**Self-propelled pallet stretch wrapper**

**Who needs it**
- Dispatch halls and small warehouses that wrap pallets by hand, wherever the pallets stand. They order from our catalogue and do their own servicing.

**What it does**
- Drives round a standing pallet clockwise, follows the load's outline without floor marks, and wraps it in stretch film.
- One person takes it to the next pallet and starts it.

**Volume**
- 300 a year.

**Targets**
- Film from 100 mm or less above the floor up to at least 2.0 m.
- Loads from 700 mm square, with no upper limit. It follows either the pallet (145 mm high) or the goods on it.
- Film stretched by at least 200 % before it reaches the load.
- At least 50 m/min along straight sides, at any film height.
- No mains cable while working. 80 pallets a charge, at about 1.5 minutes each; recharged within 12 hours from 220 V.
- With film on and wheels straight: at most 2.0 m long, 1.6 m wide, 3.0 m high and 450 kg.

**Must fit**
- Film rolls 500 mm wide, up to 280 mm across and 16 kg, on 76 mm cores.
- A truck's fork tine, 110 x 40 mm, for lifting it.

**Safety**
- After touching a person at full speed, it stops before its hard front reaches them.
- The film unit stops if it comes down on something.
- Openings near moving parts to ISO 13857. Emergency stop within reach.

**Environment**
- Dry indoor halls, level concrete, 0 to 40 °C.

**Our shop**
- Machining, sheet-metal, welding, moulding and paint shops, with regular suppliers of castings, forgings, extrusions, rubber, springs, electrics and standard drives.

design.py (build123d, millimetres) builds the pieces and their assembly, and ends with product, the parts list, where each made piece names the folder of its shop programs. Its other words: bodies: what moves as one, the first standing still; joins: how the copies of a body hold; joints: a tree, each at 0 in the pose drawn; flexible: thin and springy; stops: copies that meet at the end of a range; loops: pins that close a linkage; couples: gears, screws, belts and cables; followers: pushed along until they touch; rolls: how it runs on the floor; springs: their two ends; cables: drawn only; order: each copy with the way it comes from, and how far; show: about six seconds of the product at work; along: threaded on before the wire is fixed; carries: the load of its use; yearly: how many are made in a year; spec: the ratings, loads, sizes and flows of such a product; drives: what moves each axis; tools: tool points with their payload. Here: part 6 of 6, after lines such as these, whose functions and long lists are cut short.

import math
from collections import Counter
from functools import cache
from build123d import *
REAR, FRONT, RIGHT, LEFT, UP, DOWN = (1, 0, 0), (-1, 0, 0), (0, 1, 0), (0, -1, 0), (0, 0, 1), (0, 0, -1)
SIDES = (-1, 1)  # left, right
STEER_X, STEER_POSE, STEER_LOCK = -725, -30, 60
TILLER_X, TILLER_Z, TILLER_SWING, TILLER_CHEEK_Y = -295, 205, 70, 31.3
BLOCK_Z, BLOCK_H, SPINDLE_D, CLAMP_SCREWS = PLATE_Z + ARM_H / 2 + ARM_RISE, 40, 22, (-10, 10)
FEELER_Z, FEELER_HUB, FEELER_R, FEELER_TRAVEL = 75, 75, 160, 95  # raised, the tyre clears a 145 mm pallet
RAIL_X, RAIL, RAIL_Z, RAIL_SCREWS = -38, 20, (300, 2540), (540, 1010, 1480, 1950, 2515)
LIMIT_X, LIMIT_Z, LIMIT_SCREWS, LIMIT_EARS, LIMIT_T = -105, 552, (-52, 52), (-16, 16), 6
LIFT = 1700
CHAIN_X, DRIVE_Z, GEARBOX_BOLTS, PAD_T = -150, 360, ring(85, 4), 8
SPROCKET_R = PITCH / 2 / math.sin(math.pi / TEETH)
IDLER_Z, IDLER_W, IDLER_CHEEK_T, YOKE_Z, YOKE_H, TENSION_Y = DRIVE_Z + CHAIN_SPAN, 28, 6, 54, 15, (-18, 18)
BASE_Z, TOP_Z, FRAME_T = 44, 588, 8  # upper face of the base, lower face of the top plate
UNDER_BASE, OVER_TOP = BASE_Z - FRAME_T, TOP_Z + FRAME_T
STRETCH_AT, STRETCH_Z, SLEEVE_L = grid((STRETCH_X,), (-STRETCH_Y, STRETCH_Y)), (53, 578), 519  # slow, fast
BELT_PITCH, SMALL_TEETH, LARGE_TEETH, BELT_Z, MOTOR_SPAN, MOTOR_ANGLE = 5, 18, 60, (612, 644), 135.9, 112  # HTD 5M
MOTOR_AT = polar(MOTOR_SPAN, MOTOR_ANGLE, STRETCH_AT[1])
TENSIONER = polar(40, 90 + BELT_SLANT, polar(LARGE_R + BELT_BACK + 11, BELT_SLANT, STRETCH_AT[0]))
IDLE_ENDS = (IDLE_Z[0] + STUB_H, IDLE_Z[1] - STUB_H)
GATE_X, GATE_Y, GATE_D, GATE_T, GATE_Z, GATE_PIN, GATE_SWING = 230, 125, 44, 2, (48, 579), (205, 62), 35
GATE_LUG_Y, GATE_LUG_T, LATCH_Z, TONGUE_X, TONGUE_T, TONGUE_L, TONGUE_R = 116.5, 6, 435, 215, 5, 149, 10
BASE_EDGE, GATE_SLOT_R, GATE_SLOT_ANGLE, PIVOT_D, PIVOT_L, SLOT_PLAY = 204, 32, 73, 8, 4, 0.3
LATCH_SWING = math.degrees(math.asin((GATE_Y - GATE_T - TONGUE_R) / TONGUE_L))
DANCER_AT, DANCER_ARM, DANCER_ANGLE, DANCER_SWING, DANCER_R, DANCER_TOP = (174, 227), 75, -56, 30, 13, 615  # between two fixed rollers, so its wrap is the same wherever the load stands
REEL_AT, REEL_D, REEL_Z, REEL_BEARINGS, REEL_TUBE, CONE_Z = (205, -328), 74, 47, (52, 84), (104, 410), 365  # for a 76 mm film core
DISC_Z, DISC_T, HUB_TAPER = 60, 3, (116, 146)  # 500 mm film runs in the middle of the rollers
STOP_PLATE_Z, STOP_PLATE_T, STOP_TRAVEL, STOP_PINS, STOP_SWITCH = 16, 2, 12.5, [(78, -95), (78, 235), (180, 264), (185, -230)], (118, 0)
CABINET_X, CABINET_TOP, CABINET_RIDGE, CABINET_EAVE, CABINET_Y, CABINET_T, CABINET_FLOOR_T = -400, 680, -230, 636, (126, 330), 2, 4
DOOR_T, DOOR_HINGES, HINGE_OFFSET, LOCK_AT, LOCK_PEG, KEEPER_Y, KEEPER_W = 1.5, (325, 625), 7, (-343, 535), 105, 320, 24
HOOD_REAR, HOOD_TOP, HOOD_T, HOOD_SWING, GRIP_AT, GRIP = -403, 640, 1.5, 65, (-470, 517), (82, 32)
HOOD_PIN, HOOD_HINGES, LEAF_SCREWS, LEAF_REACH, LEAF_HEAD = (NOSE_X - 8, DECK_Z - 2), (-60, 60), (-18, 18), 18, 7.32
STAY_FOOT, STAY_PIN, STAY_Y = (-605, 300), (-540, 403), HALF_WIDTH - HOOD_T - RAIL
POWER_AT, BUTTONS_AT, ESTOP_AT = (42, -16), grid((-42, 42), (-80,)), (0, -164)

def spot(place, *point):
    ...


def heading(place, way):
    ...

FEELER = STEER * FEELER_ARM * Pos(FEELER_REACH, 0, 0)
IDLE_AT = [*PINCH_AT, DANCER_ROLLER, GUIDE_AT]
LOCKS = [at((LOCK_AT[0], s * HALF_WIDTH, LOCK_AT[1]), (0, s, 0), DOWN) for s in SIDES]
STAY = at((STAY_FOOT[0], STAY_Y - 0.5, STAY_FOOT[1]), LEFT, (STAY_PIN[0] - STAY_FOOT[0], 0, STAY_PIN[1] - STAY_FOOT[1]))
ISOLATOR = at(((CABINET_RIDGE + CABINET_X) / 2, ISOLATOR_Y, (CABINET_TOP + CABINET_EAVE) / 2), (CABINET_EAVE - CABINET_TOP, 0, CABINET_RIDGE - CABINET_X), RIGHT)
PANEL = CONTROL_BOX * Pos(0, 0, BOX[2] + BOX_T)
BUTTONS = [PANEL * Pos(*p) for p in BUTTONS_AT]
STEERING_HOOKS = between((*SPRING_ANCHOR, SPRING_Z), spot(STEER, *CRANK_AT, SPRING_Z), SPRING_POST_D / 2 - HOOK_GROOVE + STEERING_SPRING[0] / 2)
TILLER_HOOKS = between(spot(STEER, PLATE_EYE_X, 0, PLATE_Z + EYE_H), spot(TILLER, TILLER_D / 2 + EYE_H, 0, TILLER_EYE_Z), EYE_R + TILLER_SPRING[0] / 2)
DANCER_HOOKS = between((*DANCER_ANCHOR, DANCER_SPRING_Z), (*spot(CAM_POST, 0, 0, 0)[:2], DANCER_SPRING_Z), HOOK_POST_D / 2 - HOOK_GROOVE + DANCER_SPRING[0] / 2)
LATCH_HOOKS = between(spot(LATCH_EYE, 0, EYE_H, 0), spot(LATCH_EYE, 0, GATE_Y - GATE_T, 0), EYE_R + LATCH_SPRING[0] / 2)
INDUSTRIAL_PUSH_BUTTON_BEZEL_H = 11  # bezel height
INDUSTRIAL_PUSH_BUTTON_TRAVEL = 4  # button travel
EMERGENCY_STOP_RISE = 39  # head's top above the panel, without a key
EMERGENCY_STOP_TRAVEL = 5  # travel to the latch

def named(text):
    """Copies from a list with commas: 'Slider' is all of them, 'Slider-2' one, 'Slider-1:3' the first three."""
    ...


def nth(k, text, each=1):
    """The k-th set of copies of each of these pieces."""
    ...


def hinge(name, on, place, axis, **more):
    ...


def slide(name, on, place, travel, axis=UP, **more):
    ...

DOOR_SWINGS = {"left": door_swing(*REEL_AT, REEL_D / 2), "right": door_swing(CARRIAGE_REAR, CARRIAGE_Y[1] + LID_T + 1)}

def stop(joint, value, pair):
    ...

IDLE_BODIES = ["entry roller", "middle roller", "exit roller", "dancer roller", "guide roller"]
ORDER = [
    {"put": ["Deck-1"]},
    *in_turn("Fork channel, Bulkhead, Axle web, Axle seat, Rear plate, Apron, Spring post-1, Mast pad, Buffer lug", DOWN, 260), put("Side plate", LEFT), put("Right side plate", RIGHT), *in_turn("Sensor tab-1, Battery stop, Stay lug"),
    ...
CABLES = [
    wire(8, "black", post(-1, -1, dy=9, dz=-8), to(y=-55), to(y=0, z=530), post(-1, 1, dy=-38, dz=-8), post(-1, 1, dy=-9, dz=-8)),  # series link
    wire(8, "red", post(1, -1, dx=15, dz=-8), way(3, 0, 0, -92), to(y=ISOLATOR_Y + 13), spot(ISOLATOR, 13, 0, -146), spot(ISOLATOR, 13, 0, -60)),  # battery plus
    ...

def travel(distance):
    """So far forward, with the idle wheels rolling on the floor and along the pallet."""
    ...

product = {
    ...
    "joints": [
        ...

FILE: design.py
        slide("feeler height", "steering", spot(FEELER, 0, 0, BLOCK_Z), FEELER_TRAVEL, holds_by=["Feeler clamp screw-1", "Feeler spindle-1"]),
        hinge("feeler wheel", "feeler height", spot(FEELER, 0, 0, FEELER_Z), UP),
        slide("lift", "frame", (RAIL_X, 0, LIMIT_Z), LIFT),
        hinge("lift sprocket", "frame", (CHAIN_X, 0, DRIVE_Z), REAR), hinge("idler sprocket", "frame", (CHAIN_X, 0, IDLER_Z), REAR),
        hinge("slow roller", "lift", (*STRETCH_AT[0], TOP_Z), UP), hinge("fast roller", "lift", (*STRETCH_AT[1], TOP_Z), UP),
        hinge("film motor", "lift", (*MOTOR_AT, TOP_Z), UP), hinge("tensioner", "lift", (*TENSIONER, BELT_Z[1]), UP),  # the belt's back turns the tensioner
        hinge("gate", "lift", (GATE_PIN[0], 0, GATE_PIN[1]), RIGHT, range=[0, GATE_SWING], after={"gate latch": LATCH_SWING}, holds_by=["Latch tongue-1", "Top plate-1"]),
        hinge("gate latch", "gate", (GATE_X, 0, LATCH_Z), REAR, range=[0, LATCH_SWING]),
        hinge("dancer", "lift", (*DANCER_AT, TOP_Z), DOWN, range=[0, DANCER_SWING]),
        *[hinge(name, on, (*p, IDLE_ENDS[0]), UP) for name, on, p in zip(IDLE_BODIES, ("gate", "gate", "gate", "dancer", "lift"), IDLE_AT)],
        hinge("reel", "lift", (*REEL_AT, REEL_BEARINGS[0]), UP),
        slide("stop plate", "lift", (*STOP_PINS[0], STOP_PLATE_Z), STOP_TRAVEL), slide("switch plunger", "lift", (*STOP_SWITCH, BASE_Z), STOP_TRAVEL),
        slide("emergency stop", "frame", spot(PANEL, *ESTOP_AT, EMERGENCY_STOP_RISE), EMERGENCY_STOP_TRAVEL, RIGHT),
        hinge("power switch", "frame", spot(PANEL, *POWER_AT, 0), LEFT, range=[-90, 0]),
        hinge("isolator", "frame", spot(ISOLATOR, 0, 0, 0), heading(ISOLATOR, UP), range=[0, 90], holds_by=["Isolator-1", "Isolator key-1"]),
        *[slide(f"{name} button", "frame", spot(place, 0, 0, INDUSTRIAL_PUSH_BUTTON_BEZEL_H), INDUSTRIAL_PUSH_BUTTON_TRAVEL, RIGHT) for name, place in zip(("start", "reset"), BUTTONS)],
        hinge("hood", "frame", (HOOD_PIN[0], 0, HOOD_PIN[1]), LEFT, range=[0, HOOD_SWING], after={"tiller": TILLER_SWING}, holds_by=named(nth(1, "Hood hinge fixed leaf, Hood hinge moving leaf"))),
        hinge("hood stay", "frame", spot(STAY, 0, 0, 0), LEFT),
        *[hinge(f"{side} door", "frame", (HINGE_OFFSET, s * CABINET_Y[1], DOOR_HINGES[0]), (0, 0, -s), range=[0, DOOR_SWINGS[side]], after={f"{side} lock": 90}, lifts_off=True) for side, s in zip(("left", "right"), SIDES)],
        *[hinge(f"{side} lock", f"{side} door", spot(place, 0, 0, 0), LEFT, range=[0, 90], holds_by=[f"Door lock body-{k}", f"Door lock handle-{k}"]) for k, side, place in zip((1, 2), ("left", "right"), LOCKS)],
    ],
    "stops": [
        stop("steering", -STEER_LOCK - STEER_POSE, "Spring post-2, Steering buffer-1"), stop("steering", STEER_LOCK - STEER_POSE, "Spring post-2, Steering buffer-2"),
        stop("tiller", 0, "Tiller tube, Tiller stop-1"), stop("tiller", TILLER_SWING, "Tiller tube, Tiller stop-2"),
        stop("feeler height", 0, "Feeler circlip-2, Feeler block"), stop("feeler height", FEELER_TRAVEL, "Feeler circlip-1, Feeler block"),
        stop("lift", 0, "Slide plate, Rubber stop-1"), stop("lift", LIFT, "Slide arm-1, Rubber stop-2"),
        stop("gate", 0, "Film gate, Gate stop pin"), stop("gate", GATE_SWING, "Film gate, Gate pivot screw-2"),
        stop("gate latch", 0, "Latch tongue, Gate end plate-2"), stop("gate latch", LATCH_SWING, "Latch tongue, Film gate"),
        stop("dancer", 0, "Dancer arm-1, Dancer stop pin-1"), stop("dancer", DANCER_SWING, "Dancer arm-1, Dancer stop pin-2"),
        stop("stop plate", 0, "Stop plate circlip-1, Stop plate washer-1"), stop("stop plate", STOP_TRAVEL, "Stop plate, Reel stub screw"),
        stop("hood", 0, "Hood skirt, Deck"), stop("hood", HOOD_SWING, "Stay screw-2, Hood stay"),
        # The door hinges have no stop of their own: with the carriage raised, the doors open further
        stop("left door", 0, "Left door, Left cabinet shell"), stop("left door", DOOR_SWINGS["left"], "Left door, Reel cone"),
        stop("right door", 0, "Right door, Right cabinet shell"), stop("right door", DOOR_SWINGS["right"], "Right door, Carriage cover"),
    ],
    "loops": [{"between": ["hood stay", "hood"], "type": "slot", "at": (STAY_PIN[0], STAY_Y - PIVOT_L / 2, STAY_PIN[1]), "along": heading(STAY, REAR), "axis": LEFT}],
    "couples": [
        {"follows": "lift sprocket", "drive": "lift", "ratio": math.degrees(1 / SPROCKET_R), "between": ["Lift sprocket-1", "Chain comb-1"], "belt": "Lift chain-1"},
        {"follows": "idler sprocket", "drive": "lift sprocket", "between": ["Idler sprocket-1", "Lift sprocket-1"], "belt": "Lift chain-1"},
        {"follows": "film motor", "drive": "fast roller", "between": ["Small pulley-2", "Large pulley-2"], "belt": "Motor belt-1"},
        {"follows": "slow roller", "drive": "fast roller", "between": ["Large pulley-1", "Small pulley-1"], "belt": "Stretch belt-1"},  # 18 : 60 stretches the film by 233 %
    ],
    "followers": [{"joint": "switch plunger", "between": ["Stop plate switch plunger-1", "Stop plate-1"], "toward": -1}],
    "springs": [
        {"copy": "Steering spring-1", "from": ["frame", STEERING_HOOKS[0]], "to": ["steering", STEERING_HOOKS[1]]},
        {"copy": "Tiller spring-1", "from": ["steering", TILLER_HOOKS[0]], "to": ["tiller", TILLER_HOOKS[1]]},
        {"copy": "Dancer spring-1", "from": ["lift", DANCER_HOOKS[0]], "to": ["dancer", DANCER_HOOKS[1]]},
        {"copy": "Latch spring-1", "from": ["gate", LATCH_HOOKS[0]], "to": ["gate latch", LATCH_HOOKS[1]]},
        *[{"copy": f"Stop plate spring-{k}", "from": ["lift", (*p, UNDER_BASE)], "to": ["stop plate", (*p, STOP_PLATE_Z + STOP_PLATE_T)]} for k, p in enumerate(STOP_PINS, 1)],
    ],
    "rolls": {"along": FRONT, "wheels": [["left wheel", "Rear tyre-1"], ["right wheel", "Rear tyre-2"]]},
    "drives": [
        {"joint": "left wheel", "by": ["Transaxle-1", "Half shaft-1"], "rated": 21, "peak": 48, "speed": 540, "brake": True},  # the differential shares 42 N m; 71 m/min, held to 60
        {"joint": "right wheel", "by": ["Transaxle-1", "Half shaft-2"], "rated": 21, "peak": 48, "speed": 540, "brake": True, "with": "left wheel"},
        {"joint": "lift", "by": ["Lift gearmotor-1", "Lift shaft-1"], "rated": 1800, "peak": 2600, "speed": 83, "brake": True},
        {"joint": "fast roller", "by": ["Film motor-1", "Film motor shaft-1"], "rated": 5.6, "peak": 11, "speed": 2700},
    ],
    "tools": [{"on": "Reel disc-1", "at": (*REEL_AT, DISC_Z + DISC_T), "payload_kg": 16}],
    "carries": [{"on": ["Reel disc-1"], "newtons": 160}],
    # Mains, 220 V 2 A, only while charging: fused inlet, charger (24 V 15 A), 20 A fuse on the battery; the earth wire has its own screw.
    # Drive rail, 24 V 63 A: two 110 Ah batteries in series, 80 A fuse, isolator, main breaker, contactor, then a breaker for each controller; 10 mm2.
    # The bridged terminal blocks are battery minus only.
    # Control rail, 24 V 2.5 A: control breaker, DC-DC converter, then PLC, safety relay, touch screen and sensors.
    # Traction motor (26 A, 60 A peak; 32 A breaker, 4 mm2), its brake and the release's switch, which blocks travel: the front controller, by one cable through the deck.
    # Lift motor (18 A, 26 A peak; 20 A breaker, 2.5 mm2) and its brake: the middle controller. Its encoder: the PLC.
    # Film motor (15 A, 29 A for a second; 16 A breaker, 2 mm2): the rear controller, by the carriage cable.
    # Carriage cable, 16 x 0.5 for energy chains, on 10 of the 15 carriage terminals: film motor 4 + 4, sensor supply 2, dancer sensor
    # (analogue module), stop loop 4.
    # Control box cable, 16 x 0.34, on 16 of the 18 panel terminals: stop loop 4, reset 2 (safety relay); supply 2, screen data 2, start,
    # power switch, limit switches 2, beacon (PLC); battery gauge.
    # Battery gauge: from the converter's input, through the panel terminal with the 1 A fuse; back by the converter's common minus.
    # Corner sensor: the analogue module. Tiller buttons: the digital module.
    # Stop loop, two channels of dry contacts: safety relay, emergency stop, gate switch, stop plate switch, bumper edge (a touch joins its
    # two channels), safety relay. One of the relay's contacts feeds the contactor's coil through the charger's interlock, a second the
    # controllers' enable inputs: either stops all three drives and closes both brakes. The relay stays off until the reset button is pressed,
    # and only resets if the contactor's mirror contact shows it open. Its NC contact tells the PLC.
    # From 60 m/min the robot stands within 240 mm, 50 ms of relay and brake included.
    # By the corner sensor the PLC slows the robot as it steers, to 40 m/min at full lock; it allows 60 m/min at any film height,
    # and lets the lift creep near the floor.
    # A cable of several cores is drawn as one line
    "cables": CABLES,
    "order": ORDER,
    "show": [
        {"move": {"steering": -STEER_POSE}, "seconds": 0.8},
        {"move": {**travel(700), "lift": LIFT, "fast roller": 1440, "reel": 200, "dancer": 20}, "seconds": 3},
        {"move": {**travel(1300), "lift": 300, "fast roller": 2880, "reel": 400, "dancer": 10}, "seconds": 2.4},
        {"move": {"steering": -25, "lift": 0, "fast roller": 3240, "reel": 450, "dancer": 0}, "seconds": 0.8},
        {"move": {"tiller": 45, "steering": 0}, "seconds": 0.8},
    ],
    "spec": {"grams": 380000, "volts": 24, "watts": 1120},
}
